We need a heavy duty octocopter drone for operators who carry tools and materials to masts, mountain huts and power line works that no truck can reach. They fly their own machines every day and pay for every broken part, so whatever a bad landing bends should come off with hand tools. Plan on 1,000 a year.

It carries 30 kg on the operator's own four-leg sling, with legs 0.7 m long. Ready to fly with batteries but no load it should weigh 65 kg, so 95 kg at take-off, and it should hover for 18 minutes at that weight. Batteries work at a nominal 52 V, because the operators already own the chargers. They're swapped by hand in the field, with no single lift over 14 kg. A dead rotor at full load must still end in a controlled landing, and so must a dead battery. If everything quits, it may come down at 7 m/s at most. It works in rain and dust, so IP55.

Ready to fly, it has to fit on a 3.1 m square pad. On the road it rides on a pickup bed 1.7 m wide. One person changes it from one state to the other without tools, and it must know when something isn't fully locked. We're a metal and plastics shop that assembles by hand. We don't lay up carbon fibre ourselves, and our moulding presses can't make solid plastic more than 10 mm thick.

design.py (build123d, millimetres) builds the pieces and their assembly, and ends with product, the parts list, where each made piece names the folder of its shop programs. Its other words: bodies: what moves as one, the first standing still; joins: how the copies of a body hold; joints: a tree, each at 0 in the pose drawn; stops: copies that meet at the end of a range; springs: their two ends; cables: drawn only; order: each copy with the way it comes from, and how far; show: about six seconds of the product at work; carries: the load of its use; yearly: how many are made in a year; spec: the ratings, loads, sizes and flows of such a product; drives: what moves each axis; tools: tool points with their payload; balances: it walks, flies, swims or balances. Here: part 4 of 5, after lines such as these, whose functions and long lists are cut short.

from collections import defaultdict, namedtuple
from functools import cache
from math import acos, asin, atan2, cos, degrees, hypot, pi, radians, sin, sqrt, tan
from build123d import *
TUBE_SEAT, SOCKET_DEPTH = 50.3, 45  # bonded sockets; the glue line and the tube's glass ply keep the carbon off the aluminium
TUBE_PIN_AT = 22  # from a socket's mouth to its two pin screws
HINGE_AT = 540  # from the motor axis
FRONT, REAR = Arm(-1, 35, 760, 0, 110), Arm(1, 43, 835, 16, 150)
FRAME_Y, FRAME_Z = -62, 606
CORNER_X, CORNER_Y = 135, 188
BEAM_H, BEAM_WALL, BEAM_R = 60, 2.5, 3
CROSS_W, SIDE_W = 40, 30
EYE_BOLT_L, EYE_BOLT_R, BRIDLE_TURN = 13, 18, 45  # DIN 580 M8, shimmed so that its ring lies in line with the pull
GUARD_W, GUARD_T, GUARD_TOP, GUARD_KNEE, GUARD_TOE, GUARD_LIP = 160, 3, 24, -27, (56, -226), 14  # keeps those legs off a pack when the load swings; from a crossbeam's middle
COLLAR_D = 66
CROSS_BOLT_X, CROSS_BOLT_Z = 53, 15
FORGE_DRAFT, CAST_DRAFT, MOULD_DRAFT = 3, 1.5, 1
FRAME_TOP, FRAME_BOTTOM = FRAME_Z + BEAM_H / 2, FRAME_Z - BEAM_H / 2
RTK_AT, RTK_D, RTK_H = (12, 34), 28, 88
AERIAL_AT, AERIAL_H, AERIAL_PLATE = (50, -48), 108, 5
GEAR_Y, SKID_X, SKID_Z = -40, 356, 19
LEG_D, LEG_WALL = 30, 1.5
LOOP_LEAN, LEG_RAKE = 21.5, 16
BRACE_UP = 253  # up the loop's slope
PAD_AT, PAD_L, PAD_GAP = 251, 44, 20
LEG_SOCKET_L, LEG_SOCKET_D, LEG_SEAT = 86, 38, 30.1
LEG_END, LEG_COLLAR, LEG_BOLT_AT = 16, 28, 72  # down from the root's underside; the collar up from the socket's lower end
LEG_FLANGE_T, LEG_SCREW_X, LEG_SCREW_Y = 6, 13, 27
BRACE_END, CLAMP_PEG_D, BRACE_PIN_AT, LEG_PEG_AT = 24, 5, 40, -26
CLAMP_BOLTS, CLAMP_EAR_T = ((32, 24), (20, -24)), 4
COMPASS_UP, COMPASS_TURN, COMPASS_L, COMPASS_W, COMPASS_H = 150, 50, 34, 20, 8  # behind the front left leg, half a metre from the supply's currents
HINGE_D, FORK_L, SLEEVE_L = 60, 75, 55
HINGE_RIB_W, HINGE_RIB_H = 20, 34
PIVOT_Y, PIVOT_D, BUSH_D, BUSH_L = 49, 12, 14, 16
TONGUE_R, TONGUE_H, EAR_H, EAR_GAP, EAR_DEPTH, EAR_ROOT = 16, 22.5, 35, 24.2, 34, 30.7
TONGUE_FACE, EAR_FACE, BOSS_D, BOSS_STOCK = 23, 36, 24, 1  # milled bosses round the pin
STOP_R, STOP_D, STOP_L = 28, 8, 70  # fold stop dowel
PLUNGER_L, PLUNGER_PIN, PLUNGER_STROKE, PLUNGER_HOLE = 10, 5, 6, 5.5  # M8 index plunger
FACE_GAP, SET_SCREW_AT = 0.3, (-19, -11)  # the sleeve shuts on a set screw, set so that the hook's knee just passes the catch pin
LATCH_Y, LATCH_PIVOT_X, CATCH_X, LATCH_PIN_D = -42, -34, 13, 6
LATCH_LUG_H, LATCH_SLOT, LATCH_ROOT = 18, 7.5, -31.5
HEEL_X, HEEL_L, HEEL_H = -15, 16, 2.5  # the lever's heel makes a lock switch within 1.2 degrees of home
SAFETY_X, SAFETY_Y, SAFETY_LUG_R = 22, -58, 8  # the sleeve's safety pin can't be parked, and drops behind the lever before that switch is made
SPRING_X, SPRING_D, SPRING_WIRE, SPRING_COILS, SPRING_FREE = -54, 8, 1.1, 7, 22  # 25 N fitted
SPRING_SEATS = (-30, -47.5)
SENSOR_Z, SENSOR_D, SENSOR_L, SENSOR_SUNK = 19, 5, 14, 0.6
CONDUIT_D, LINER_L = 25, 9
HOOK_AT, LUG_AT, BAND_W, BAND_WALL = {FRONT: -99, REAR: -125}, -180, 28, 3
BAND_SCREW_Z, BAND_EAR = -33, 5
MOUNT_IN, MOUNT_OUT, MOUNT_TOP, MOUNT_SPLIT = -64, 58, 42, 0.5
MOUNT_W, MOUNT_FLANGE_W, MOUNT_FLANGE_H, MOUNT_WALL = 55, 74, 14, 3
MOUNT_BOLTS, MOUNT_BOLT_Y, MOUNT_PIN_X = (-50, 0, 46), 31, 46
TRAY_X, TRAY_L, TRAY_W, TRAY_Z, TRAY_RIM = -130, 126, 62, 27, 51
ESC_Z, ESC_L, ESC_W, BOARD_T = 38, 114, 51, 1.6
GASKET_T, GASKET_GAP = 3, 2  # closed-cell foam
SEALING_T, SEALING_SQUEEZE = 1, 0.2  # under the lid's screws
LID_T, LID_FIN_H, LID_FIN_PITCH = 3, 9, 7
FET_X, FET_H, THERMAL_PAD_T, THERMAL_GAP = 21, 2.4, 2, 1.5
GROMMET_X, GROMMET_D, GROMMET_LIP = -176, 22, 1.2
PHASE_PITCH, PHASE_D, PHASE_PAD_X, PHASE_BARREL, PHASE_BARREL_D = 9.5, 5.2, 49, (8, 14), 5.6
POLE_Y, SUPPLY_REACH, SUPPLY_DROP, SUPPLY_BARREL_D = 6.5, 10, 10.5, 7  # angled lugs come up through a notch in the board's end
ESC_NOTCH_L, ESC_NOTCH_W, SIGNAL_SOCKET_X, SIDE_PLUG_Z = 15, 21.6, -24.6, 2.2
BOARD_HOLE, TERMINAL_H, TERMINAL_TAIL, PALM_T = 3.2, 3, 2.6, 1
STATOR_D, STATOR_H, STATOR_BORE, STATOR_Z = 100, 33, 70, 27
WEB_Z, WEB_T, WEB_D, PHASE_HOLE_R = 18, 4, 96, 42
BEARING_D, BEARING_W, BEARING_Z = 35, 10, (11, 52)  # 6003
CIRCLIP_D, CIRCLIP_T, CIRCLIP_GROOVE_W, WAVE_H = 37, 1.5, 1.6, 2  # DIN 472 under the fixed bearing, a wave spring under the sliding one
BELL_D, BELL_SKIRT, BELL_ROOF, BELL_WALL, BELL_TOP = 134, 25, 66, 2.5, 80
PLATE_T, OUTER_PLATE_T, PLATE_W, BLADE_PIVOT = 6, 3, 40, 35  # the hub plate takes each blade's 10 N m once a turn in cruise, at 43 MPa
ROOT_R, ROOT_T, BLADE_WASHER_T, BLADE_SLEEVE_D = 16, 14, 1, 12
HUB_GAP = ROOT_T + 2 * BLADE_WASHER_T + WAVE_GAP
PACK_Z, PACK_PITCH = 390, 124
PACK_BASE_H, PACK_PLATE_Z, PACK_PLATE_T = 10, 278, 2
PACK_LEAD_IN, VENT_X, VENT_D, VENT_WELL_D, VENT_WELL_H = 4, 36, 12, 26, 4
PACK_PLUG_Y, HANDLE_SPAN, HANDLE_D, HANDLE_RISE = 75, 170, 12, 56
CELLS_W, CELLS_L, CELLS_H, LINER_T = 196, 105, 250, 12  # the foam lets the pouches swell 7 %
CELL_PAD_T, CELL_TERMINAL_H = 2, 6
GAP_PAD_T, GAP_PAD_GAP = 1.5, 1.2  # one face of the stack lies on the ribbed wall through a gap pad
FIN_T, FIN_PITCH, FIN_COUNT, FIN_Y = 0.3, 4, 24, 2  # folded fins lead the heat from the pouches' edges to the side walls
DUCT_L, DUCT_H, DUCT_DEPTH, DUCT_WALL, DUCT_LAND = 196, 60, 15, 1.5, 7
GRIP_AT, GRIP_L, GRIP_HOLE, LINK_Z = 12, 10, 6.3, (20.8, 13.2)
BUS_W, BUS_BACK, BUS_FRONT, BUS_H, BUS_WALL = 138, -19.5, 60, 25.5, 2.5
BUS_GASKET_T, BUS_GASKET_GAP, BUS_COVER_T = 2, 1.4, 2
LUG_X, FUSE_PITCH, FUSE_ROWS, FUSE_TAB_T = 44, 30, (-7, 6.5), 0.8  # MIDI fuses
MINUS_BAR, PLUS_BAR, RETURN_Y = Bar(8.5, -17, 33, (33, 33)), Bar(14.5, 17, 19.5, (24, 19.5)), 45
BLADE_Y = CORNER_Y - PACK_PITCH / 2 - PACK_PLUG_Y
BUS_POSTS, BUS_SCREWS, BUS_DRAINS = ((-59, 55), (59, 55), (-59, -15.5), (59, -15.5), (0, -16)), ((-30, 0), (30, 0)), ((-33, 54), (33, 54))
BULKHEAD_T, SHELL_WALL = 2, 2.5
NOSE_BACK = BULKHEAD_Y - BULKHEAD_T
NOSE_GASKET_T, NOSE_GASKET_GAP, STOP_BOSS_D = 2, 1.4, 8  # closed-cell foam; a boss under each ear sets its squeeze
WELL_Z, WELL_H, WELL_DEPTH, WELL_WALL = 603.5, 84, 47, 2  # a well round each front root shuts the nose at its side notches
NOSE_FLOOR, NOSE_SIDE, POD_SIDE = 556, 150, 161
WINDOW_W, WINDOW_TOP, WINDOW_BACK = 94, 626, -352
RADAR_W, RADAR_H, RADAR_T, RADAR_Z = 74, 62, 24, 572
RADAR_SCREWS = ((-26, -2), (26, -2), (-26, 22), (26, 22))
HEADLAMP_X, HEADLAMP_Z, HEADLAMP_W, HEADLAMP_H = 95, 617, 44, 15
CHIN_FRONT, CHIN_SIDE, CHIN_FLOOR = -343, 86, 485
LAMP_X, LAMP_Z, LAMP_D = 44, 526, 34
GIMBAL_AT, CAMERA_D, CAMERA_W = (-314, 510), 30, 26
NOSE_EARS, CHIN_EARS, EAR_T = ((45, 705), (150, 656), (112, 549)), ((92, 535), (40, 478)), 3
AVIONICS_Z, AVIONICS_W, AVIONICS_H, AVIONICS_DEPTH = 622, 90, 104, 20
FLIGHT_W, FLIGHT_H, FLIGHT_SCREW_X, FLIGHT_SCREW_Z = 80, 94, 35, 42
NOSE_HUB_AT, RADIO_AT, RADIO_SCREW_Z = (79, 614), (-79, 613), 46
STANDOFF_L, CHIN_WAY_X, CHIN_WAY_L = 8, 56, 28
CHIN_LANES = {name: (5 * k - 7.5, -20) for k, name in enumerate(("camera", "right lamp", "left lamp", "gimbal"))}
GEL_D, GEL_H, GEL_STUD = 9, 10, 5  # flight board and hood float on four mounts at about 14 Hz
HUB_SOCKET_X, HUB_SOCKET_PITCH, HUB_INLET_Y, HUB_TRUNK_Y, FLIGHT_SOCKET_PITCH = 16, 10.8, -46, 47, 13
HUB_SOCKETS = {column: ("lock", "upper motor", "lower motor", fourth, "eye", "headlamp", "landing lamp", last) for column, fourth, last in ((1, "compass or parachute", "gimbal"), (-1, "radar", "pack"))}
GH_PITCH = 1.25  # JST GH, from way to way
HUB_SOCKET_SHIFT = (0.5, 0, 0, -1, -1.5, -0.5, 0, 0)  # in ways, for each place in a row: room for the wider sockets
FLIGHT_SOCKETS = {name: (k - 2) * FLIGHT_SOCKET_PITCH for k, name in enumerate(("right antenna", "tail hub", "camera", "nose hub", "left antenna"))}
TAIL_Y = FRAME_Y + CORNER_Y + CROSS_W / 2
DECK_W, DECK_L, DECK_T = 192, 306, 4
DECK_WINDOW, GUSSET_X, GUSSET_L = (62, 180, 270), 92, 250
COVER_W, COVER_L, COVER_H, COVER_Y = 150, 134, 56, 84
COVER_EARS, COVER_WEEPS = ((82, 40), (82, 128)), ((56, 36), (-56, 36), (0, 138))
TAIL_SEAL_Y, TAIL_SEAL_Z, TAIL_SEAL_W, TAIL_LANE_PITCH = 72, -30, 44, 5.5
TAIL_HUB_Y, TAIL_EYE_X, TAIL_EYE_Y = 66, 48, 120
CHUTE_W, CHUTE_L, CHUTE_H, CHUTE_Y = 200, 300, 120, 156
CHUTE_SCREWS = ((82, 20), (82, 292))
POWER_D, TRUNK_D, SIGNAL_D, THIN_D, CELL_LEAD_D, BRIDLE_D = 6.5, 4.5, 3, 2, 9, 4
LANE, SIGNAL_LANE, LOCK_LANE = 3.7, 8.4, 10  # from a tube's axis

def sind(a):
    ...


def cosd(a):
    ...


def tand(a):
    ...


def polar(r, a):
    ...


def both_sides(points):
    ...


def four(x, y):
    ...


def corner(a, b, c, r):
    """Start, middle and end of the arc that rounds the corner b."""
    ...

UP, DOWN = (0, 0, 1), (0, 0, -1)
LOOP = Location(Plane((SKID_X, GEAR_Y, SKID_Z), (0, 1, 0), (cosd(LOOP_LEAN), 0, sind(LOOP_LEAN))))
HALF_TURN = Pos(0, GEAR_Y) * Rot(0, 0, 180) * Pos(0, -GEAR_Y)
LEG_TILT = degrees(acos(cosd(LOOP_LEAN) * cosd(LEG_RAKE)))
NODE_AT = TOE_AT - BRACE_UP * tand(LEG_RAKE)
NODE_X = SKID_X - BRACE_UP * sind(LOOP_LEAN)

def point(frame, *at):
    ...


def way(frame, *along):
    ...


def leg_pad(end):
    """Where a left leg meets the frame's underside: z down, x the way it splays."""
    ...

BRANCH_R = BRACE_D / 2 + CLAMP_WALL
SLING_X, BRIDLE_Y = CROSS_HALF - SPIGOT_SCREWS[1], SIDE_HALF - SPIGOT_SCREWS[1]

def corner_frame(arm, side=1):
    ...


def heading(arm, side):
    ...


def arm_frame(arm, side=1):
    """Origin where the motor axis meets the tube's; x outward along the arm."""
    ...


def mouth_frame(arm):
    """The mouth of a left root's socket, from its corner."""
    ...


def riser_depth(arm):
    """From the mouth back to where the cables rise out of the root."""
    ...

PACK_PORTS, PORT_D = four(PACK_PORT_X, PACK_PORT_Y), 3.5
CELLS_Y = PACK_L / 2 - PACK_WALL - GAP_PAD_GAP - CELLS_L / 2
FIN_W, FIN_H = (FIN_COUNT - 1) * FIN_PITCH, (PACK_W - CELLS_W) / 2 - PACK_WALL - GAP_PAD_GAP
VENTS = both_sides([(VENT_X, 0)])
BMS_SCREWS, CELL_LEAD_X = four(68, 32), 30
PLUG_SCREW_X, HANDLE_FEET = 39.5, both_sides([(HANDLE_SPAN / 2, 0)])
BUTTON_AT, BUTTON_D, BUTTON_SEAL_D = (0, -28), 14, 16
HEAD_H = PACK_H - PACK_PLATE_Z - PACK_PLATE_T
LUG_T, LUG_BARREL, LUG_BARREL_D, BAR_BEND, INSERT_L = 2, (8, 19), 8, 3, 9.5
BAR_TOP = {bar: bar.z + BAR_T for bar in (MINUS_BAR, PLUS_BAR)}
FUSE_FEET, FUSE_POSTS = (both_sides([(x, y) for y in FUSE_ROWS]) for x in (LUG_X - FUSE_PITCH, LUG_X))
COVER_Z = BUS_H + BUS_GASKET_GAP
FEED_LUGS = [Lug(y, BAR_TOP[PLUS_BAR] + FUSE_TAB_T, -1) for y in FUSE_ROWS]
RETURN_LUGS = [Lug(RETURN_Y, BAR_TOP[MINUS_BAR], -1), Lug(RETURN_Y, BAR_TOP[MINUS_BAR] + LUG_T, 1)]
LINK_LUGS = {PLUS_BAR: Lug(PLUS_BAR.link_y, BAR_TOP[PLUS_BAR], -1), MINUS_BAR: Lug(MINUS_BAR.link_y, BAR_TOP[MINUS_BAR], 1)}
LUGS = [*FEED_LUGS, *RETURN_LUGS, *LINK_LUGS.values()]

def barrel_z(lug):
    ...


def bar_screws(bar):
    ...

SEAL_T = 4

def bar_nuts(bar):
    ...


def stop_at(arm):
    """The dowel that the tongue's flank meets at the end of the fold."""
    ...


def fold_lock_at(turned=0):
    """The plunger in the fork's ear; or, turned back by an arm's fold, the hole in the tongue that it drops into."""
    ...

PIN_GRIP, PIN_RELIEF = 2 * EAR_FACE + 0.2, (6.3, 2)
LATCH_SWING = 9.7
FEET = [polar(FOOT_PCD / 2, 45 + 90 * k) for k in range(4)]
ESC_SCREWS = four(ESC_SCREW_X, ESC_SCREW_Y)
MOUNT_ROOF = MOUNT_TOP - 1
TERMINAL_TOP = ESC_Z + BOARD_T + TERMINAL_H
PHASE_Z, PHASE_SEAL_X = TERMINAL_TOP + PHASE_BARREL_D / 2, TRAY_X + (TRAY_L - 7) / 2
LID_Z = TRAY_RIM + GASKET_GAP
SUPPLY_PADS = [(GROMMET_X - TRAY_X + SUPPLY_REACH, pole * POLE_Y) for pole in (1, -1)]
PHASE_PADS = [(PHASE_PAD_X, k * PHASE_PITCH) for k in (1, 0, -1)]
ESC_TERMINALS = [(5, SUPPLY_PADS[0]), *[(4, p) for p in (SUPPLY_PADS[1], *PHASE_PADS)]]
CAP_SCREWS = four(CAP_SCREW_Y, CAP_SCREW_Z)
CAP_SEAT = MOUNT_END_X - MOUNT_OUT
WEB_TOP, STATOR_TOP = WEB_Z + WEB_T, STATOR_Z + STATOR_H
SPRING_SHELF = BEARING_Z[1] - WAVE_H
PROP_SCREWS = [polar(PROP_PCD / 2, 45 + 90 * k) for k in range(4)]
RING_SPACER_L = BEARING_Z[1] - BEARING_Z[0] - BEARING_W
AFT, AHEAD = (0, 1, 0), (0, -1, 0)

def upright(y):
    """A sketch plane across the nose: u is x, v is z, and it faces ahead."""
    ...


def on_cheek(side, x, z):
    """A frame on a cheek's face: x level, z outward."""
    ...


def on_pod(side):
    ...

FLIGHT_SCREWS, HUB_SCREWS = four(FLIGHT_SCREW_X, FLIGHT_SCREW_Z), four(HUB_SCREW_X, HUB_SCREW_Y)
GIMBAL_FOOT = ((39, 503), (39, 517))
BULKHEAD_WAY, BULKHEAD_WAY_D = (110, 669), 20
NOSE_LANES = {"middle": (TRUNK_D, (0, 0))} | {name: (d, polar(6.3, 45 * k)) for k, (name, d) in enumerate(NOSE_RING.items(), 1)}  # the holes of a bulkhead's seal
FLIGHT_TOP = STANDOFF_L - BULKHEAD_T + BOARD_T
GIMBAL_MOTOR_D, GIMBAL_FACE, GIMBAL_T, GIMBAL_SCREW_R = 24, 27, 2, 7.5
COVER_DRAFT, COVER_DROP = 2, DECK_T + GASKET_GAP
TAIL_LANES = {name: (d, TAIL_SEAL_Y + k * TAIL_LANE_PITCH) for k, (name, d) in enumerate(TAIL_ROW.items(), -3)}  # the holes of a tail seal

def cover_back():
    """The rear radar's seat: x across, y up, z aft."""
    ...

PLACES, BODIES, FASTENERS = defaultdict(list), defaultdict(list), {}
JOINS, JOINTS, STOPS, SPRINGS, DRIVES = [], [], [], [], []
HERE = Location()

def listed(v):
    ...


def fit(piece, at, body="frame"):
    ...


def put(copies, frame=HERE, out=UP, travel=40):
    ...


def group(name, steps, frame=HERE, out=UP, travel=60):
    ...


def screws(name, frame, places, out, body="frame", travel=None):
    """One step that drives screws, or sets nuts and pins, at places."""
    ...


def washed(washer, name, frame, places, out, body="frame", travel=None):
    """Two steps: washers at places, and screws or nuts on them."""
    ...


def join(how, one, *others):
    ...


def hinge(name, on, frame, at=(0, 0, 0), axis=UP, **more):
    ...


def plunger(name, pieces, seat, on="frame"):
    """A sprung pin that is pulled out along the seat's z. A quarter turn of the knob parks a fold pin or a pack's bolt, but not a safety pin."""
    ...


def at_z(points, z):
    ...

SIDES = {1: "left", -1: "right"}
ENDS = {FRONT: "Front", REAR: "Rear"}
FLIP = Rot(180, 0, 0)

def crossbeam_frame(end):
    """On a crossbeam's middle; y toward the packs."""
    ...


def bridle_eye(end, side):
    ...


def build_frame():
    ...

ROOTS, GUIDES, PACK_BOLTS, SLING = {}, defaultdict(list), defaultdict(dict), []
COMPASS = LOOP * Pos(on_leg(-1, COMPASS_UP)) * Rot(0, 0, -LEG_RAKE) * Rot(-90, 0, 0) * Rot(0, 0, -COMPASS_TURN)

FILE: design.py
def build_gear():
    loops, feet, crossing = [], [], []
    for turn in (HERE, HALF_TURN):
        loop = turn * LOOP
        skid, side_brace = fit("Skid", loop), fit("Side brace", loop * Pos(0, BRACE_UP))
        outer, inner, rest = [], [], []
        for end in (-1, 1):
            node = loop * Pos(end * NODE_AT, BRACE_UP)
            outer.append(fit(f"Outer clamp {SIDES[-end]}", node))
            inner.append(fit(f"Inner clamp {SIDES[end]}", node * Rot(0, 180, 0)))
            bolts = [(-end * x, y) for x, y in CLAMP_BOLTS]
            rest += [*washed("ISO7089 M4", "ISO7380 M4x16", node, at_z(bolts, CLAMP_EAR_T), UP), *washed("ISO7089 M4", "ISO10511 M4", node, at_z(bolts, -CLAMP_EAR_T), DOWN)]
            foot = fit("Foot pad", loop * Pos(end * PAD_AT, 0) * Location(Plane((0, 0, 0), (0, cosd(LOOP_LEAN), sind(LOOP_LEAN)), (1, 0, 0))))
            join("glue", foot, skid)
            socket = turn * leg_pad(end) * Rot(0, LEG_TILT, 0)
            rest += [put(foot, HERE, DOWN), put(fit("Leg socket", socket), socket, DOWN, 80),
                     screws("ISO7380 M5x45", socket, [(0, -LEG_SOCKET_D / 2, LEG_BOLT_AT)], AHEAD), screws("ISO10511 M5", socket, [(0, LEG_SOCKET_D / 2, LEG_BOLT_AT)], AFT)]
            feet.append(screws("ISO4762 M5x14", turn * leg_pad(end), at_z(four(LEG_SCREW_X, LEG_SCREW_Y), LEG_FLANGE_T), UP))
            pin = turn * Pos(NODE_X - BRACE_PIN_AT, GEAR_Y + end * NODE_AT, point(LOOP, 0, BRACE_UP, 0).Z)
            crossing += [screws("ISO7380 M4x40", pin, [(0, end * (BRANCH_R + 0.07), 0)], (0, end, 0)), screws("ISO10511 M4", pin, [(0, -end * (BRANCH_R + 0.07), 0)], (0, -end, 0), travel=12)]
        loops.append([put(skid), put(outer, loop, UP, 25), put(side_brace, loop, DOWN, 25), put(inner, loop, DOWN, 25), *rest])
    braces = [fit("Cross brace", Pos(0, GEAR_Y + end * NODE_AT, point(LOOP, 0, BRACE_UP, 0).Z)) for end in (-1, 1)]
    join("glue", "Skid-1", compass := fit("Compass", COMPASS))
    steps = [*loops[0], put(compass, COMPASS, (1, 0, 0), 10), put(braces, HERE, (-1, 0, 0)), *group("right loop", loops[1], HERE, (-1, 0, 0), 40), *crossing]
    return [*group("landing gear", steps, HERE, DOWN, 30), *feet]


NOSE = Location(upright(NOSE_BACK))  # on the bulkhead's front: x, height, ahead
TAIL = Pos(0, TAIL_Y, FRAME_TOP)
NOSE_HUB = NOSE * Pos(*NOSE_HUB_AT, STANDOFF_L - BULKHEAD_T)
HOOD = NOSE * Pos(0, AVIONICS_Z, GEL_H)
FLIGHT = HOOD * Pos(0, 0, STANDOFF_L - BULKHEAD_T)
TAIL_HUB = TAIL * Pos(0, TAIL_HUB_Y, -STANDOFF_L) * FLIP * Rot(0, 0, 90)
COVER = TAIL * Pos(0, 0, -COVER_DROP)
CHIN_WAY = Pos(CHIN_WAY_X, NOSE_BACK, NOSE_FLOOR)
GIMBAL = Pos(0, *GIMBAL_AT)


def hang_guard(end):
    """The bolts of the bulkhead or the tail deck hold it."""
    frame = crossbeam_frame(end)
    return put(fit("Sling guard", frame), frame, AFT)


def pressed(name, sheet, frame, places, out):
    step = screws(name, frame, places, out)
    join("press", sheet, *step["put"])
    return step

def build_nose():
    bulkhead = fit("Bulkhead", NOSE * Pos(0, 0, -BULKHEAD_T))
    posts = [*[(x, AVIONICS_Z + z) for x, z in FLIGHT_SCREWS], *[(NOSE_HUB_AT[0] + x, NOSE_HUB_AT[1] + z) for x, z in HUB_SCREWS]]
    motor = GIMBAL * Location(Plane((GIMBAL_FACE, 0, 0), AFT, (-1, 0, 0)))
    stator, rotor, camera = fit("Gimbal stator", motor), fit("Gimbal rotor", motor, "camera"), fit("Pilot camera", GIMBAL, "camera")
    join("glue", rotor, camera)
    hinge("camera", "frame", GIMBAL, axis=(1, 0, 0), range=[-15, 90])
    DRIVES.append({"joint": "camera", "by": [stator, rotor], "rated": 0.03, "peak": 0.06, "speed": 120})
    bracket, bush = fit("Gimbal bracket", NOSE * Pos(0, GIMBAL_AT[1])), fit("Gimbal bush", motor * Pos(0, 0, -GIMBAL_T) * FLIP)
    join("press", bracket, bush)
    ways = [fit("Bulkhead seal", NOSE * Pos(*p, -BULKHEAD_T) * Rot(0, 180, 0)) for p in both_sides([BULKHEAD_WAY])]
    join("press", bulkhead, *ways)
    join("glue", bulkhead, gasket := fit("Nose gasket", NOSE))
    steps = [put(bulkhead), put(ways, NOSE, DOWN, 8), put(gasket, NOSE, UP, 10), pressed("STANDOFF M3x8", bulkhead, NOSE, at_z(posts, -BULKHEAD_T), UP), pressed("CLINCH M4", bulkhead, NOSE, at_z(both_sides(NOSE_EARS + CHIN_EARS), -BULKHEAD_T), DOWN),
             put([fit("Gel mount", FLIGHT * Pos(*p, -GEL_H)) for p in FLIGHT_SCREWS], NOSE, UP, 10), put([fit("Flight board", FLIGHT), fit("Hub board", NOSE_HUB), fit("Radio", NOSE * Pos(*RADIO_AT))], NOSE), screws("ISO7380 M3x6", NOSE_HUB, at_z(HUB_SCREWS, BOARD_T), UP),
             screws("ISO7380 M3x8", NOSE * Pos(*RADIO_AT), [(0, s * RADIO_SCREW_Z, -BULKHEAD_T) for s in (1, -1)], DOWN),
             put(fit("Avionics case", HOOD), NOSE), screws("ISO4762 M3x18", HOOD, at_z(FLIGHT_SCREWS, AVIONICS_DEPTH), UP),
             put(bracket, NOSE), put(bush, motor, DOWN, 6), screws("ISO7380 M4x10", NOSE, at_z(GIMBAL_FOOT, GIMBAL_T), UP), screws("ISO10511 M4", NOSE, at_z(GIMBAL_FOOT, -BULKHEAD_T), DOWN),
             put([stator, rotor], motor, UP, 20), screws("ISO7380 M3x6", motor, [(0, s * GIMBAL_SCREW_R, -GIMBAL_T) for s in (1, -1)], DOWN), put(camera, motor, UP, 20)]
    bolts = [(x, FRAME_Z + z) for x, z in four(CROSS_BOLT_X, CROSS_BOLT_Z)]
    steps = [*group("bulkhead", steps, NOSE), hang_guard(-1), screws("ISO4762 M5x55", NOSE, at_z(bolts, 0), UP), screws("ISO10511 M5", NOSE, at_z(bolts, -BULKHEAD_T - CROSS_W - GUARD_T), DOWN)]
    shell, chin, radar = fit("Nose shell", HERE), fit("Chin", HERE), Location(upright(WINDOW_BACK)) * Pos(0, RADAR_Z)
    wells, seal = [fit("Root well", Pos(0, NOSE_BACK, WELL_Z) * Rot(0, 90 - 90 * side, 0)) for side in SIDES], fit("Chin seal", CHIN_WAY)
    join("glue", shell, seal, *wells, face := fit("Radar", radar))
    upper = [put(shell), put(face, radar, UP, 70), screws("ISO7380 M3x8", radar, at_z(RADAR_SCREWS, -SHELL_WALL), DOWN)]
    lower = [put(chin)]
    for side in SIDES:
        lamp, eye = Location(on_cheek(side, HEADLAMP_X, HEADLAMP_Z).offset(-SHELL_WALL)), Location(on_pod(side))
        copies = fit("Headlamp", lamp), fit("Stereo camera", eye), fit("Landing lamp", Location(upright(CHIN_FRONT + SHELL_WALL)) * Pos(side * LAMP_X, LAMP_Z))
        upper += [put(copies[0], HERE, AFT, 120), put(copies[1], eye, UP, 25)]
        lower.append(put(copies[2], HERE, AFT, 80))
        join("glue", shell, *copies[:2])
        join("glue", chin, copies[2])
    CLOSING.extend([*group("chin", lower, NOSE, UP, 80), screws("ISO7380 M4x8", NOSE, at_z(both_sides(CHIN_EARS), EAR_T), UP),
                    *group("nose", [*upper, put([*wells, seal], HERE, AFT, 50)], NOSE, UP, 70), screws("ISO7380 M4x10", NOSE, at_z(both_sides(NOSE_EARS), NOSE_GASKET_GAP + EAR_T), UP)])
    return steps


def build_tail():
    deck, cover, radar = fit("Tail deck", TAIL), fit("Rear cover", COVER), COVER * Location(cover_back())
    bolts = [(x, z - BEAM_H / 2) for x, z in four(CROSS_BOLT_X, CROSS_BOLT_Z)]
    gussets = [fit("Deck gusset", TAIL * Location(Plane.YZ.offset(s * GUSSET_X - DECK_T / 2))) for s in (1, -1)]
    join("weld", deck, *gussets)
    join("glue", deck, gasket := fit("Tail gasket", TAIL * Pos(0, COVER_Y, -DECK_T - GASKET_T)))
    plate = [put(deck), put(gussets, HERE, DOWN), pressed("STANDOFF M3x8", deck, TAIL_HUB, at_z(HUB_SCREWS, -STANDOFF_L), UP), pressed("CLINCH M4", deck, TAIL, at_z(both_sides(COVER_EARS), 0), UP),
             put(gasket, HERE, DOWN, 10), put(fit("Hub board", TAIL_HUB), TAIL_HUB, UP, 10), screws("ISO7380 M3x6", TAIL_HUB, at_z(HUB_SCREWS, BOARD_T), UP)]
    eyes = [fit("Stereo camera", COVER * Pos(s * TAIL_EYE_X, TAIL_EYE_Y, -COVER_H) * FLIP) for s in (1, -1)]
    seals = [fit("Tail seal", COVER * Pos(s * (COVER_W - SHELL_WALL) / 2, 0, 0) * Rot(0, s * COVER_DRAFT, 0) * Location(Plane.YZ.offset(-SEAL_T / 2))) for s in (1, -1)]
    join("glue", cover, *eyes, *seals, face := fit("Radar", radar))
    tub = [put(cover), put(face, radar), screws("ISO7380 M3x8", radar, at_z(RADAR_SCREWS, -SHELL_WALL), DOWN), put(eyes, HERE, DOWN, 25), put(seals)]
    CLOSING.extend([*group("rear cover", tub, HERE, DOWN), screws("ISO7380 M4x12", COVER, at_z(both_sides(COVER_EARS), -EAR_T), DOWN),
                    put(fit("Parachute", TAIL)), screws("ISO4762 M5x14", TAIL, at_z(both_sides(CHUTE_SCREWS), -DECK_T), DOWN)])
    return [*group("tail deck", plate, HERE, AFT), hang_guard(1), screws("ISO4762 M5x55", TAIL, [(x, -CROSS_W - GUARD_T, z) for x, z in bolts], AHEAD), screws("ISO10511 M5", TAIL, [(x, DECK_T, z) for x, z in bolts], AFT)]


def bus_frame(end):
    return crossbeam_frame(end) * Pos(0, 0, BEAM_H / 2)


def build_bus(end):
    bus, housing, fuse_top = bus_frame(end), fit("Bus housing", bus_frame(end)), BAR_TOP[PLUS_BAR] + FUSE_TAB_T

    def past_the_bulkhead(copy):
        return {"put": [copy], "path": [listed(way(bus, *move) * length) for move, length in ((UP, 32), (AFT, 10), (UP, 50))]}

    steps = [past_the_bulkhead(housing), pressed(f"INSERT M5x{INSERT_L}", housing, bus, at_z(FUSE_POSTS, BAR_TOP[PLUS_BAR]), UP), screws("ISO7380 M5x12", bus, at_z(BUS_SCREWS, BUS_WALL), UP)]
    for name, bar in (("Minus bar", MINUS_BAR), ("Plus bar", PLUS_BAR)):
        copper = fit(name, bus * Pos(0, 0, bar.z))
        steps += [*group(f"{name} {end}", [put(copper), pressed("CLINCH M5", copper, bus, at_z(bar_nuts(bar), bar.z), DOWN)]), screws("TAPPING 2.9x9.5", bus, at_z(bar_screws(bar), BAR_TOP[bar]), UP)]
    fuses = [fit("Branch fuse", bus * Pos(x, y, BAR_TOP[PLUS_BAR])) for x, y in both_sides([(LUG_X - FUSE_PITCH / 2, y) for y in FUSE_ROWS])]
    steps += [put(fuses), *washed("DIN137 M5", "ISO7380 M5x10", bus, at_z(FUSE_FEET, fuse_top), UP)]

    def lugs(row):
        return put([fit("Cable lug", bus * Pos(s * LUG_X, lug.y, lug.z + LUG_T / 2) * Rot(0, 0, 90 - 90 * s) * Rot(90 - 90 * lug.up, 0, 0)) for lug in row for s in (1, -1)])

    under, top = RETURN_LUGS[:1], [lug for lug in LUGS if lug is not RETURN_LUGS[0]]
    middle = BUS_W / 2 - BUS_WALL / 2 - BUS_H * tand(MOULD_DRAFT)
    seals = [fit("Bus seal", bus * Pos(s * middle, 0, 0) * Rot(0, s * MOULD_DRAFT, 0) * Location(Plane.YZ.offset(-SEAL_T / 2))) for s in (1, -1)]
    cover, gasket, header = fit("Bus cover", bus * Pos(0, 0, COVER_Z)), fit("Bus gasket", bus * Pos(0, 0, COVER_Z - BUS_GASKET_T)), fit("Data header", bus * Pos(0, BLADE_Y, COVER_Z))
    join("glue", housing, *seals)
    join("glue", cover, gasket, header)
    CLOSING.extend([put(seals), lugs(under), lugs(top), *washed("DIN137 M5", "ISO7380 M5x10", bus, [(s * LUG_X, lug.y, lug.z + LUG_T) for lug in top for s in (1, -1)], UP),
                    {"group": f"bus cover {end}", "steps": [put(cover), put(header), put(gasket, HERE, DOWN, 10)]}, past_the_bulkhead(f"@bus cover {end}"),
                    screws("TAPPING 2.9x9.5", bus, at_z(BUS_POSTS, COVER_Z + BUS_COVER_T), UP)])
    return steps


def pack_frame(end):
    return Pos(0, FRAME_Y + end * PACK_PITCH / 2, PACK_Z) * Rot(0, 0, 90 - 90 * end)


def build_pack(end):
    """Base, plate, head and handle are bedded in sealant. The wings come to rest on the guides, whose bolts snap over the plate's ears."""
    pack = pack_frame(end)
    sole, deck = pack * Pos(0, 0, PACK_BASE_H), pack * Pos(0, 0, PACK_PLATE_Z + PACK_PLATE_T)
    base, mat, cells, head = fit("Pack base", sole), fit("Cell pad", sole * Pos(0, CELLS_Y)), fit("Cell stack", sole * Pos(0, CELLS_Y, CELL_PAD_T)), fit("Pack head", deck)
    middle = CELL_PAD_T + CELLS_H / 2
    faces = [sole * Location(Plane((0, CELLS_Y + s * CELLS_L / 2, middle), (1, 0, 0), (0, s, 0))) for s in (1, -1)]
    ends = [sole * Location(Plane((s * CELLS_W / 2, FIN_Y, middle), AFT, (s, 0, 0))) for s in (1, -1)]
    sheets = [fit(piece, face) for piece, face in zip(("Face gap pad", "Cell liner", "End gap pad", "End gap pad"), faces + ends)]
    spreaders = [fit("Heat spreader", face * Pos(-FIN_W / 2, -CELLS_H / 2, GAP_PAD_GAP)) for face in ends]
    join("glue", cells, mat, *sheets)
    for sheet, spreader in zip(sheets[2:], spreaders):
        join("glue", sheet, spreader)
    join("glue", base, mat)
    join("glue", base, *(vents := [fit("Pack vent", pack * Pos(*p, VENT_WELL_H)) for p in VENTS]))
    join("rests", plate := fit("Pack plate", deck * Pos(0, 0, -PACK_PLATE_T)), *GUIDES[end])
    gasket, connector = fit("Connector gasket", deck * Pos(0, PACK_PLUG_Y, (GASKET_GAP - GASKET_T) / 2)), fit("Pack connector", deck * Pos(0, PACK_PLUG_Y, GASKET_GAP))
    join("glue", gasket, plate, connector)
    board = [put(plate), put(gasket), put([fit("Battery manager", deck), connector]), screws("ISO7380 M3x8", deck, at_z(BMS_SCREWS, -PACK_PLATE_T), DOWN),
             put([fit("Shoulder screw", deck * Pos(s * PLUG_SCREW_X, PACK_PLUG_Y, -PACK_PLATE_T) * FLIP) for s in (1, -1)], HERE, DOWN, 14)]
    join("press", head, seal := fit("Switch seal", deck * Pos(*BUTTON_AT, HEAD_H)))
    lid = [*board, put(head), put(seal), put([fit("Handle spacer", deck * Pos(*p, HEAD_H / 2)) for p in HANDLE_FEET]), put(fit("Pack handle", deck * Pos(0, 0, HEAD_H))),
           screws("ISO7380 M5x45", deck, at_z(HANDLE_FEET, -PACK_PLATE_T), DOWN)]
    steps = [put(base), put(vents, HERE, DOWN, 10), put(mat), put(cells), *[put(copy, face, UP, 10) for copy, face in zip(sheets + spreaders, faces + ends + ends)],
             put(fit("Pack case", sole), travel=270), screws("TAPPING 4.2x16", sole, at_z(PACK_PORTS, -SHELL_WALL), DOWN),
             *group(f"pack {end} head", lid), screws("TAPPING 4.2x19", deck, at_z(PACK_PORTS, SHELL_WALL), UP)]
    built, dropped_in = group(f"pack {end}", steps, travel=340)
    return [built, dropped_in | {"aside": PACK_BOLTS[end]}]


# Headings of the upper and the lower propeller, from +x. The two on an arm are of opposite hand and counter-rotate, and so do neighbours in each layer.
# The lower blades take their hand from this rule
PROPS = {(FRONT, 1): (36, 41), (FRONT, -1): (-39, 48), (REAR, 1): (-28, 19), (REAR, -1): (30, 66)}
BLADE_LAG = {"rear left lower rotor blade A": -18, "rear left lower rotor blade B": -18, "front right upper rotor blade B": 20}
BLADE_SWING = 101.1  # each way, to the buffer


def arm_name(arm, side):
    return f"{ENDS[arm].lower()} {SIDES[side]}"


def hinge_frame(arm, side):
    """The hinge's pin lies toward the other arm of the same side."""
    return arm_frame(arm, side) * Pos(-HINGE_AT, 0, 0) * (HERE if arm.end * side < 0 else FLIP)


def build_motor(name, link, half, mount):
    seat = half * Pos(0, 0, MOUNT_TOP)
    spin = seat * Rot(0, 0, ROTOR_TURN[name])
    base, stator = fit("Motor base", seat, link), fit("Stator", seat, link)
    bell, magnets, shaft = (fit(piece, spin, name) for piece in ("Motor bell", "Magnet ring", "Motor shaft"))
    steps = [put(base)]
    for z, out in zip(BEARING_Z, (DOWN, UP)):
        outer, inner = fit("Bearing outer ring", seat * Pos(0, 0, z), link), fit("Bearing inner ring", spin * Pos(0, 0, z), name)
        if out is UP:  # this outer ring finds its place on the wave spring, and is bonded there; the aluminium spacer grows with the base
            join("glue", base, outer)
            steps += [put(fit("Bearing spacer", spin * Pos(0, 0, z - RING_SPACER_L), name), seat, UP, 45), put(fit("Bearing spring", seat * Pos(0, 0, SPRING_SHELF), link), seat, UP, 20), put([outer, inner], seat, out, 30)]
        else:
            steps += [put([outer, inner], seat, out, 30), put(clip := fit("Circlip", seat * Pos(0, 0, z - CIRCLIP_T), link), seat, DOWN, 20)]
            join("press", base, outer)
            join("snap", base, clip)
        join("press", shaft, inner)
    join("glue", base, stator)
    join("glue", bell, magnets)
    join("press", bell, shaft)
    end_screw = screws("ISO7380 M8x16", spin, [(0, 0, BEARING_Z[0] - 2)], DOWN, name, 30)
    join("glue", shaft, *end_screw["put"])
    steps += [put(stator, seat), *group(name + " bell", [put(bell), put(magnets, seat, DOWN), put(shaft, seat, UP, 80)], seat, UP, 60),
              put(fit("Shaft washer", spin * Pos(0, 0, BEARING_Z[0] - 2), name), seat, DOWN, 20), end_screw]
    hinge(name, link, seat)
    DRIVES.append({"joint": name, "by": [stator, magnets], "rated": 9, "peak": 13.3, "speed": 14400})  # 0.174 N m/A at 77 A; 2400 rpm with the propeller on, 2860 without
    feet = screws("ISO4762 M6x30", seat, at_z(FEET, WEB_TOP), UP, link, 85)
    join("glue", mount, *feet["put"])
    return [*group(name + " motor", steps, seat, UP, 20), feet]


def build_propeller(name, half, upper, hand):
    hub = half * Pos(0, 0, MOUNT_TOP) * Rot(0, 0, ROTOR_TURN[name]) * Pos(0, 0, BELL_TOP)
    pivots = [(BLADE_PIVOT, 0), (-BLADE_PIVOT, 0)]
    layer = lambda piece, z: put([fit(piece, hub * Pos(*p, z), name) for p in pivots], hub, UP, 20)
    plate, buffer, over_root = fit("Hub plate", hub, name), fit("Blade buffer", hub * Pos(0, 0, PLATE_T), name), PLATE_T + BLADE_WASHER_T + ROOT_T
    steps = [put(plate), put(buffer, hub, UP, 20), layer("Pivot sleeve", PLATE_T), layer("Blade washer", PLATE_T)]
    heads, blades, pads = screws("ISO4762 M5x14", hub, at_z(PROP_SCREWS, PLATE_T), UP, name, 35), [], layer("Blade washer", over_root)
    join("glue", next(copy for copy in BODIES[name] if "bell" in copy), *heads["put"])
    join("glue", plate, buffer)
    for k in range(2):
        root = hub * Rot(0, 0, 180 * k) * Pos(BLADE_PIVOT, 0, over_root - ROOT_T / 2) * (HERE if upper else FLIP)
        body = f"{name} blade {'AB'[k]}"
        lag = BLADE_LAG.get(body, 0)
        blades.append(fit("Blade anticlockwise" if hand > 0 else "Blade clockwise", root * Rot(0, 0, lag), body))
        swing = [-BLADE_SWING - lag, BLADE_SWING - lag]
        hinge(body, name, root, range=swing, holds_by=[pads["put"][k], blades[k]])  # spinning pulls it straight
        STOPS.extend({"joint": body, "at": end, "between": [blades[k], buffer]} for end in swing)
    steps += [put(blades, hub, UP, 20), pads, screws("DIN137 M12", hub, at_z(pivots, over_root + BLADE_WASHER_T), UP, name), put(fit("Outer plate", hub * Pos(0, 0, PLATE_T + HUB_GAP), name), hub),
              screws("ISO7380 M8x35", hub, at_z(pivots, PLATE_T + HUB_GAP + OUTER_PLATE_T), UP, name), screws("ISO10511 M8", hub, at_z(pivots, 0), DOWN, name)]
    return [*group(name + " propeller", steps, hub, UP, 20), heads]


def build_controller(name, link, half, mount):
    """The steps before the motor goes on, and those after it: every lug is screwed down from above, and the lid comes last."""
    tray = half * Pos(TRAY_X, 0, 0)
    grommet, sole = fit("Grommet", half * Pos(GROMMET_X, 0, 0), link), fit("Thermal pad", tray * Pos(FET_X, 0, ESC_Z - THERMAL_GAP), link)
    board, terminals = fit("Controller board", tray * Pos(0, 0, ESC_Z), link), [fit(f"Terminal M{m}", tray * Pos(*p, ESC_Z + BOARD_T), link) for m, p in ESC_TERMINALS]
    supply = [fit(piece, tray * Pos(*p, TERMINAL_TOP) * Rot(0, 0, 180), link) for piece, p in zip(("Plus lug", "Minus lug"), SUPPLY_PADS)]
    phases, seal = [fit("Phase lug", tray * Pos(*p, TERMINAL_TOP), link) for p in PHASE_PADS], fit("Phase seal", half * Location(Plane.YZ.offset(PHASE_SEAL_X)), link)
    heads = [fit(f"Terminal screw M{m}", tray * Pos(*p, TERMINAL_TOP + PALM_T), link) for m, p in ESC_TERMINALS]
    lid, heat = fit("Controller lid", tray * Pos(0, 0, LID_Z), link), fit("Thermal pad", tray * Pos(FET_X, 0, ESC_Z + BOARD_T + FET_H), link)
    join("press", grommet, mount)
    join("glue", mount, sole, seal)
    join("solder", board, *terminals)
    join("glue", lid, heat)
    under_the_bell = [listed(way(half, *move)) for move in ((0, 0, TRAY_RIM - MOUNT_ROOF + 1), (-12, 0, 0), (0, 0, 20))]
    return ([put([grommet, sole], half), *group(name + " board", [put(board), put(terminals, half, UP, 6)], half, UP, 30), put(supply, half, UP, 25), put(heads[:2], half, UP, 15)],
            [{"group": name + " leads", "steps": [put(seal), put(phases, half, (-1, 0, 0), 8)]}, {"put": [f"@{name} leads"], "path": under_the_bell}, put(heads[2:], half, UP, 15),
             put(fit("Controller gasket", tray * Pos(0, 0, TRAY_RIM - (GASKET_T - GASKET_GAP) / 2), link), half), *group(name + " lid", [put(lid), put(heat, half, DOWN, 20)], half, UP, 30),
             put([fit("Sealing washer M3", tray * Pos(*p, LID_Z + LID_T - SEALING_SQUEEZE / 2), link) for p in ESC_SCREWS], half, UP, 20),
             screws("ISO4762 M3x25", tray, at_z(ESC_SCREWS, LID_Z + LID_T + SEALING_T - SEALING_SQUEEZE), UP, link)])


ROTOR_TURN, SPIN, PARKED = {}, {}, {}

def build_arm(arm, side):
    name, axis, joint = arm_name(arm, side), arm_frame(arm, side), hinge_frame(arm, side)
    link, latch, safety, fold_lock, level_joint = name + " arm", name + " latch", name + " safety pin", name + " fold pin", axis * Pos(-HINGE_AT, 0, 0)
    hand, outward, inward = -arm.end * side, (1, 0, 0), (-1, 0, 0)

    def pins(frame, x, z, size, body):
        return [screws(size, frame, [(x, 0, s * z)], (0, 0, s), body) for s in (1, -1)]

    # the stub, its bands and the fork with its latch
    stub, fork, seal = fit(f"{ENDS[arm]} stub", axis), fit("Hinge fork", joint), fit("Root seal", joint * Pos(HINGE_AT - arm.reach - SOCKET_DEPTH, 0, 0))
    switches = [fit("Lock switch", joint * Location(Plane(at, z_dir=looks))) for at, looks in (((0, 0, SENSOR_Z), outward), ((HEEL_X, LATCH_ROOT + SENSOR_SUNK, 0), AHEAD))]
    lever, spring = fit("Latch lever", joint, latch), fit("Latch spring", joint * Location(Plane((SPRING_X, SPRING_SEATS[0], 0), z_dir=AHEAD)))
    join("glue", stub, ROOTS[arm, side], fork)
    join("glue", fork, *switches)
    join("press", ROOTS[arm, side], seal)
    collar = point(mouth_frame(arm), -TUBE_PIN_AT, 0, 0)
    steps = [put(seal, axis, outward, 55), put(stub, axis, outward, 50), *pins(corner_frame(arm, side) * Pos(side * collar.X, collar.Y, arm.lift), 0, COLLAR_D / 2, "ISO7380 M5x12", "frame")]
    for piece, x in [("Strap lug", LUG_AT)] * (arm is FRONT) + [("Strap hook", HOOK_AT[arm])]:
        band = fit(piece, level_joint * Pos(x, 0, 0))
        join("clamp", band, stub)
        steps += [put(band, axis, outward, 10 - x), screws("ISO7380 M4x16", level_joint, [(x, BAND_EAR, BAND_SCREW_Z)], AFT), screws("ISO10511 M4", level_joint, [(x, -BAND_EAR, BAND_SCREW_Z)], AHEAD)]
    lever_pin = screws("ISO2338 6x36", joint, [(LATCH_PIVOT_X, LATCH_Y, -LATCH_LUG_H)], UP)
    stop, liner = fit("Stop dowel", joint * Pos(*stop_at(arm), -STOP_L / 2)), fit("Hinge liner", joint * Location(Plane((0, 0, 0), z_dir=outward)))
    setting = screws("ISO4026 M6x12", joint, [(FACE_GAP, *SET_SCREW_AT)], outward)
    join("press", fork, *lever_pin["put"], stop, liner)
    join("glue", fork, *setting["put"])
    steps += [*group(name + " fork", [put(fork), put([switches[0], liner], joint, outward, 30), put(switches[1], joint, AHEAD, 40), setting, put(stop, joint, UP, 80)], axis, outward, 50),
              *pins(level_joint, TUBE_PIN_AT - FORK_L, HINGE_RIB_H, "ISO7380 M5x12", "frame")]
    hinge(latch, "frame", joint, (LATCH_PIVOT_X, LATCH_Y, 0), DOWN, range=[0, LATCH_SWING], after={safety: PLUNGER_STROKE})
    SPRINGS.append({"copy": spring, "from": ["frame", listed(point(joint, SPRING_X, SPRING_SEATS[0], 0))], "to": [latch, listed(point(joint, SPRING_X, SPRING_SEATS[1], 0))]})

    # the outer arm with its sleeve, mounts, controllers and motors
    tube, sleeve = fit("Arm tube", axis, link), fit("Hinge sleeve", joint, link)
    bushes = [fit("Hinge bush", joint * Pos(0, PIVOT_Y) * turn * Pos(0, 0, TONGUE_FACE), link) for turn in (HERE, FLIP)]
    catch = screws("ISO2338 6x36", joint, [(CATCH_X, LATCH_Y, -LATCH_LUG_H)], UP, link)
    join("glue", tube, sleeve)
    join("press", sleeve, *bushes, *catch["put"], liner := fit("Hinge liner", joint * Location(Plane((FACE_GAP, 0, 0), z_dir=inward)), link))
    outer = [put(sleeve), put(liner, joint, inward, 12), put(bushes[0], joint, UP, 20), put(bushes[1], joint, DOWN, 20), catch, put(tube, axis, outward, 50), *pins(level_joint, SLEEVE_L - TUBE_PIN_AT, HINGE_RIB_H, "ISO7380 M5x12", link)]
    halves = {"upper": axis, "lower": axis * FLIP}
    mounts = {layer: fit("Motor mount", half, link) for layer, half in halves.items()}
    outer += [put(mounts[layer], half) for layer, half in halves.items()]
    props = []
    PARKED[link] = {safety: PLUNGER_STROKE, fold_lock: PLUNGER_STROKE, latch: LATCH_SWING}
    for (layer, half), pose in zip(halves.items(), PROPS[arm, side]):
        rotor, upper = f"{name} {layer} rotor", layer == "upper"
        ROTOR_TURN[rotor] = (pose - heading(arm, side)) * (1 if upper else -1)
        outer += [screws("ISO4762 M4x25", half, [(x, MOUNT_BOLT_Y, MOUNT_FLANGE_H) for x in MOUNT_BOLTS], UP, link), screws("ISO7380 M5x20", half, [(MOUNT_PIN_X, 0, MOUNT_ROOF)], UP, link)]
        opened, closed = build_controller(rotor, link, half, mounts[layer])
        props += [*opened, *build_motor(rotor, link, half, mounts[layer]), *closed]
        SPIN[rotor] = -hand  # about the motor's own axis: the lower motor hangs inverted, so it turns against the upper
        LAST.extend(build_propeller(rotor, half, upper, SPIN[rotor] * (1 if upper else -1)))
        across = -ROTOR_TURN[rotor] % 180 - 90 + PARK_SKEW * side * (1 if upper else -1)  # the hub across the arm, its blades turned from the neighbour's
        inboard = BLADE_PARK * (1 if (sind(ROTOR_TURN[rotor] + across) > 0) == upper else -1)
        PARKED[link] |= {rotor: across} | {blade: swing - BLADE_LAG.get(blade, 0) for blade, swing in ((rotor + " blade A", inboard), (rotor + " blade B", -inboard))}
    cap = axis * Location(Plane((MOUNT_OUT, 0, 0), AFT, outward))
    outer += [put(fit("Tip cap", cap, link), cap, UP, 20), screws("ISO7380 M3x8", cap, at_z(CAP_SCREWS, CAP_SEAT + 2.2), UP, link, 25), *props]
    pivot = level_joint * Pos(0, hand * PIVOT_Y)
    pin = fit("Hinge pin", pivot * Pos(0, 0, EAR_FACE))
    steps += [*group(link, outer, axis, outward, 60), put(pin, pivot, UP, 90), *washed("ISO7089 M8", "ISO10511 M8", pivot, [(0, 0, EAR_FACE - PIN_GRIP)], DOWN, travel=15),
              put(spring, joint, AHEAD, 10), put(lever, joint, AHEAD, 30), lever_pin,
              plunger(safety, ("Safety plunger body", "Safety plunger pin"), joint * Pos(SAFETY_X, SAFETY_Y, LATCH_LUG_H), link),
              plunger(fold_lock, ("Plunger body", "Plunger pin"), joint * Pos(*fold_lock_at(), EAR_H))]
    hinge(link, "frame", joint, (0, PIVOT_Y, 0), range=[0, arm.fold], after=PARKED[link], holds_by=[lever, catch["put"][0]])
    STOPS.extend([{"joint": link, "at": 0, "between": [sleeve, setting["put"][0]]}, {"joint": link, "at": arm.fold, "between": [sleeve, stop]},
                  {"joint": latch, "at": 0, "between": [lever, fork]}, {"joint": latch, "at": LATCH_SWING, "between": [lever, fork]}])
    return steps


BLADE_PARK, PARK_SKEW = 82, 16
CLOSING, LAST = [], []  # what goes on once the arms are wired; the propellers
BODIES["frame"] = []
ORDER = [*build_frame(), *build_gear(), *build_nose(), *build_tail(), *build_bus(-1), *build_bus(1),
         *[step for arm in (FRONT, REAR) for side in SIDES for step in build_arm(arm, side)], *CLOSING, *LAST, *build_pack(-1), *build_pack(1)]


# ======== Wiring
# 52 V rail, 58.8 V when full: two 14S packs, 38 Ah, each with a 400 A fuse and switch. Pack > shrouded blades > bus bars; four links join the two bus housings.
#   8 rotor motors, 77 A at peak: each has a controller board in its mount, on an 8 AWG pair with a 100 A fuse of its own, and three phase leads. No encoder, no brake.
#   All eight are wired alike; each controller is set to its rotor's way. From above, front left and rear right turn clockwise on top and anticlockwise below; the other two arms the other way round.
#   A controller measures its three legs and trips at 110 A. Supply and phase leads end in ring lugs, screwed down from above; its signal lead has a latching plug.
# 12 V rails: a hub board in the nose and one in the tail, each with four of 1 A, on 100 V parts behind a clamp, fed from the nearest bars.
#   Each pin-out has a JST GH plug of its own size: 4 ways for eye, lamp, gimbal or pack, 5 for a controller, 6 for an arm's lock switches, 7 for radar, compass or parachute, 9 for the trunk.
#   Nose hub: front controllers and lock switches, front pack's data, front radar, a stereo pair, four lamps, gimbal motor (own driver and encoder), the compass on a leg.
#   Tail hub: rear controllers and lock switches, rear pack's data, rear radar, a stereo pair, parachute (own cell).
#   Flight board, fed by both hubs through diodes: two satellite antennas; radio (9 V, 4 ways) and pilot camera (5 V, 3 ways), each behind a current-limited converter of its own. Radio: two link antennas.
#   One eye of each stereo pair sends its video to the other, which works out the depth; only ranges go on the bus.
# 3.3 V rails: a converter on each board, 0.3 A. The switch on a pack's head cuts that pack.
# Each controller has a lead of its own from its hub, with its own throttle line from the flight board; CAN carries their reports, and the throttle if that line fails.
# A stop line runs from the parachute and the flight board to all eight controllers, and cuts their gate supply without the processor.
# An arm counts as locked when both its switches are made: one sees the sleeve shut, the other the lever home, where the safety pin has dropped behind it.
# Each hub's feed leaves its lug through a 3 A fusible link; that, the plugs and the cable ties are not drawn
BEND_RATIO, PLUG_H = 3.2, 4.2
COIL_FROM, COIL_L, COIL_R, COIL_TURNS = -392, 170, 18, 3  # the slack that an arm's fold takes up
CONDUIT_L = 150  # fast in the fork, it slides out of the arm as that folds, and holds the cables to a radius of PIVOT_Y
RED, BLACK_LEAD = "red rubber", "black rubber"
CABLES = []


def route(d, corners, body="frame"):
    """Stations along straight runs, with a bend at each corner."""
    p = [Vector(c) for c in corners]
    heads = [(b - a).normalized() for a, b in zip(p, p[1:])]
    stations = [(p[0], heads[0])]
    for k in range(1, len(p) - 1):
        if heads[k - 1].get_angle(heads[k]) > 0.5:
            start, _, end = corner(p[k - 1], p[k], p[k + 1], BEND_RATIO * d)
            stations += [(start, heads[k - 1]), (end, heads[k])]
    return [[body, listed(at), listed(head)] for at, head in [*stations, (p[-1], heads[-1])]]


def cable(d, finish, *parts):
    CABLES.append({"d": d, "finish": finish, "through": [station for part in parts for station in part]})


def lead(d, corners, finish=BLACK_LEAD, body="frame"):
    cable(d, finish, route(d, corners, body))


def points(frame, *corners):
    return [point(frame, *c) for c in corners]


def coil(axis, y, z, body):
    """A lane's loose turns in the arm tube."""
    def at(t):
        swell = sin(pi * t) ** 2
        return point(axis, COIL_FROM + COIL_L * t, *polar(hypot(y, z) * (1 - swell) + COIL_R * swell, degrees(atan2(z, y)) + 360 * COIL_TURNS * t * t * (3 - 2 * t)))
    return [[body, listed(at(k / 20)), listed((at(k / 20 + 0.001) - at(k / 20 - 0.001)).normalized())] for k in range(21)]


def plug(board, socket, rise):
    """Up out of a socket, to the height at which the cable runs."""
    return points(board, (*socket, BOARD_T + PLUG_H), (*socket, BOARD_T + rise))


def bus_points(end, side, *corners):
    return points(bus_frame(end), *[(-end * side * x, y, z) for x, y, z in corners])


def lug_wire(end, side, lug, out=14):
    """From a lug's barrel out through the bus housing's seal."""
    return bus_points(end, side, *[(x, lug.y, barrel_z(lug)) for x in (LUG_X + LUG_BARREL[1], BUS_W / 2 + out)])


def nose_way(side, lane, ahead):
    """Through a seal of the bulkhead, from the front."""
    u, v = NOSE_LANES[lane][1]
    return points(NOSE, *[(side * (BULKHEAD_WAY[0] + u), BULKHEAD_WAY[1] + v, z) for z in (ahead, -18)])


def tail_way(side, lane, socket):
    """From a socket of the tail hub, out through the cover's seal and the gusset, and up over the frame."""
    y, k = TAIL_LANES[lane][1], list(TAIL_LANES).index(lane)
    x, top = side * (112 + 3 * k), 20 + 4 * k
    return [*plug(TAIL_HUB, socket, -TAIL_SEAL_Z - STANDOFF_L - BOARD_T), *points(TAIL, (side * (COVER_W / 2 - 7), y, TAIL_SEAL_Z), (x, y, TAIL_SEAL_Z), (x, y, top), (x, 5, top))]


def hub_socket(column, use):
    k = HUB_SOCKETS[column].index(use)
    return column * HUB_SOCKET_X, column * ((3.5 - k) * HUB_SOCKET_PITCH + HUB_SOCKET_SHIFT[k] * GH_PITCH)


def wire_arm(arm, side):
    name, axis, joint, hand = arm_name(arm, side), arm_frame(arm, side), hinge_frame(arm, side), -arm.end * side
    link, riser = name + " arm", -arm.reach - riser_depth(arm)

    def down_the_riser(y, z, top):
        foot = point(axis, riser + z, y, z)
        return [Vector(foot.X, foot.Y, max(top, foot.Z + 55)), foot]

    def along_the_arm(d, finish, start, y, z, end):
        cable(d, finish, route(d, [*start, point(axis, -HINGE_AT - LINER_L, y, z)]), route(d, points(axis, (LINER_L - HINGE_AT, y, z), (COIL_FROM, y, z)), link)[:1], coil(axis, y, z, link),
              route(d, points(axis, (COIL_FROM + COIL_L, y, z), *end), link)[1:])

    def from_hub(use, lane, y, z):
        ahead = 38 + 2 * list(NOSE_LANES).index(lane)
        start = [*plug(NOSE_HUB, hub_socket(side, use), ahead - 8), *nose_way(side, lane, ahead)] if arm is FRONT else tail_way(side, lane, hub_socket(-side, use))
        return start + down_the_riser(y, z, start[-1].Z)

    cable(CONDUIT_D, BLACK_LEAD, route(CONDUIT_D, points(joint, (-LINER_L, 0, 0), (-1, 0, 0))), route(CONDUIT_D, points(joint, (1, 0, 0), (CONDUIT_L - LINER_L, 0, 0)), link))
    for (up, layer), feed, back in zip(((-1, "lower motor"), (1, "upper motor")), FEED_LUGS, RETURN_LUGS):
        for lug, finish, pole in ((feed, RED, up), (back, BLACK_LEAD, -up)):
            y, z, start = pole * LANE, up * LANE, lug_wire(arm.end, side, lug)
            end = [(GROMMET_X - 36, y, z), (GROMMET_X, pole * POLE_Y, z), (GROMMET_X, pole * POLE_Y, up * (TERMINAL_TOP - SUPPLY_DROP))]
            along_the_arm(POWER_D, finish, start + down_the_riser(y, z, start[0].Z), y, z, end)
        z, plug_z = up * SIGNAL_LANE, up * (ESC_Z + BOARD_T + SIDE_PLUG_Z)
        along_the_arm(SIGNAL_D, BLACK_LEAD, from_hub(layer, layer, 0, z), 0, z, [(GROMMET_X, 0, z), (GROMMET_X, 0, plug_z + up * 5), (TRAY_X + SIGNAL_SOCKET_X - 2.5, 0, plug_z)])
        half = axis * (HERE if up > 0 else FLIP)
        for x, y in PHASE_PADS:
            corners = [(TRAY_X + x + PHASE_BARREL[1], y, PHASE_Z), (MOUNT_IN + 4, y, PHASE_Z), (-PHASE_HOLE_R, 0.8 * y, PHASE_Z), (-PHASE_HOLE_R, 0.8 * y, MOUNT_TOP + STATOR_Z - 3.5)]
            lead(PHASE_D, points(half, *corners), body=link)
    lead(THIN_D, [*from_hub("lock", "sleeve switch", hand * LOCK_LANE, 0), *points(joint, (-130, LOCK_LANE, 0), (-100, 9, 9), (-60, 0, SENSOR_Z), (-SENSOR_L, 0, SENSOR_Z))])
    lead(THIN_D, [*from_hub("lock", "lever switch", -hand * LOCK_LANE, 0), *points(joint, (HEEL_X, -LOCK_LANE, 0), (HEEL_X, LATCH_ROOT + SENSOR_SUNK + SENSOR_L, 0))])


def beside_beam(end, side, *corners):
    """Corners given as (across, along from the frame's middle, height)."""
    return [Vector(side * x, FRAME_Y + end * y, z) for x, y, z in corners]


def wire_body(side):
    x, mouth = CORNER_X + SIDE_W / 2 + DUCT_DEPTH / 2, DUCT_L / 2
    for bar, finish, k in ((PLUS_BAR, RED, 0), (MINUS_BAR, BLACK_LEAD, 1)):
        front, rear = (lug_wire(end, side, LINK_LUGS[bar], 14 + 8 * k) + beside_beam(end, side, (128, 128 + 7 * k, 646), (x + 2, 122 + 4 * k, 645), (x, mouth + 3, FRAME_Z + LINK_Z[k])) for end in (-1, 1))
        lead(POWER_D, front + rear[::-1], finish)

    def out_of_duct(end, lane):
        z = FRAME_Z - 14 - 6 * lane
        return beside_beam(end, side, (x, mouth + 14 + 4 * lane, z), (x + 12, mouth + 20, 655 + 4 * lane), (122, 135, 666 + 4 * lane))

    radio = points(NOSE * Pos(*RADIO_AT), (-side * 17, 44, 16), (-side * 17, 44, 46))
    foot = corner_frame(REAR, side) * Pos(side * AERIAL_AT[0], AERIAL_AT[1], -14)
    lead(SIGNAL_D, [*radio, *nose_way(side, "link", 46), *out_of_duct(-1, 0)[::-1], *beside_beam(1, side, (x, mouth + 10, FRAME_Z - 14)), point(foot, -side * 9, -12, 0)])
    satellite = points(corner_frame(FRONT, side) * Pos(side * RTK_AT[0], RTK_AT[1], BEAM_H / 2 + 5), (side * (3 - RTK_D / 2), 0, 0), (-side * 24, 0, 0), (-side * 34, -14, 30))
    lead(THIN_D, [*flight_plug(SIDES[side] + " antenna", 40), *nose_way(side, "satellite", 40), *satellite[::-1]])
    eye, lamp = Location(on_pod(side)), Location(on_cheek(side, HEADLAMP_X, HEADLAMP_Z).offset(-SHELL_WALL))
    lead(SIGNAL_D, [*plug(NOSE_HUB, hub_socket(side, "eye"), 40), *points(eye, (0, 0, -28), (0, 0, -16))])
    lead(THIN_D, [*plug(NOSE_HUB, hub_socket(side, "headlamp"), 45), *points(lamp, (0, 0, -22), (0, 0, -12))])
    spot = points(NOSE, (side * LAMP_X, LAMP_Z + 10, 44), (side * LAMP_X, LAMP_Z + 10, NOSE_BACK - CHIN_FRONT - SHELL_WALL - 12))
    lead(THIN_D, [*plug(NOSE_HUB, hub_socket(side, "landing lamp"), 20), *chin_way(SIDES[side] + " lamp"), *spot])
    tail_eye = points(COVER, (side * TAIL_EYE_X, TAIL_EYE_Y, -20), (side * TAIL_EYE_X, TAIL_EYE_Y, 16 - COVER_H))
    lead(SIGNAL_D, [*plug(TAIL_HUB, hub_socket(side, "eye"), 20), *tail_eye])
    for end in (-1, 1):  # the parachute's bridle: four like legs meet over the middle of the frame; stowed, they lie along the ducts under break ties
        along = beside_beam(-1, side, (x, BRIDLE_Y - 35, FRAME_TOP + 4), (x, -70, FRAME_TOP + 4)) * (end < 0)
        lead(BRIDLE_D, [point(bridle_eye(end, side), 0, 0, 2 * EYE_BOLT_R), *along, *beside_beam(1, side, (146 - 6 * end, 135, 700)), *points(TAIL, *[(side * u, 52 - 4 * end, 72) for u in (CHUTE_W / 2 + 16, CHUTE_W / 2 - 4)])], "#55565a plastic")
    if side < 0:
        lead(TRUNK_D, [*flight_plug("tail hub", 50), *nose_way(side, "middle", 50), *out_of_duct(-1, 1)[::-1], *out_of_duct(1, 1), *tail_way(side, "middle", (0, HUB_TRUNK_Y))[::-1]])
    else:  # the compass's lead is tied along its leg
        over_the_root = beside_beam(-1, side, (96, 138, 669), (96, 138, 560))
        down_the_leg = points(COMPASS, (26, 0, 350), (18, 0, 310), (18, 0, 175), (29, 0, 150), (29, 0, 65), (LEG_D / 2 + COMPASS_H / 2, 0, 40), (LEG_D / 2 + COMPASS_H / 2, 0, COMPASS_L / 2))
        lead(TRUNK_D, [*plug(NOSE_HUB, hub_socket(1, "compass or parachute"), 44), *nose_way(side, "middle", 52), *over_the_root, *down_the_leg])


def flight_plug(socket, ahead):
    """Out of a socket on the flight board's top edge, and forward."""
    x, top, z = FLIGHT_SOCKETS[socket], AVIONICS_Z + FLIGHT_H / 2, GEL_H + FLIGHT_TOP + 2.2
    return points(NOSE, (x, top - 1, z), (x, top + 15, z), (x, top + 15, ahead))


def chin_way(lane):
    """Down from the nose into the chin."""
    return points(CHIN_WAY, *[(*CHIN_LANES[lane], z) for z in (14, -14)])
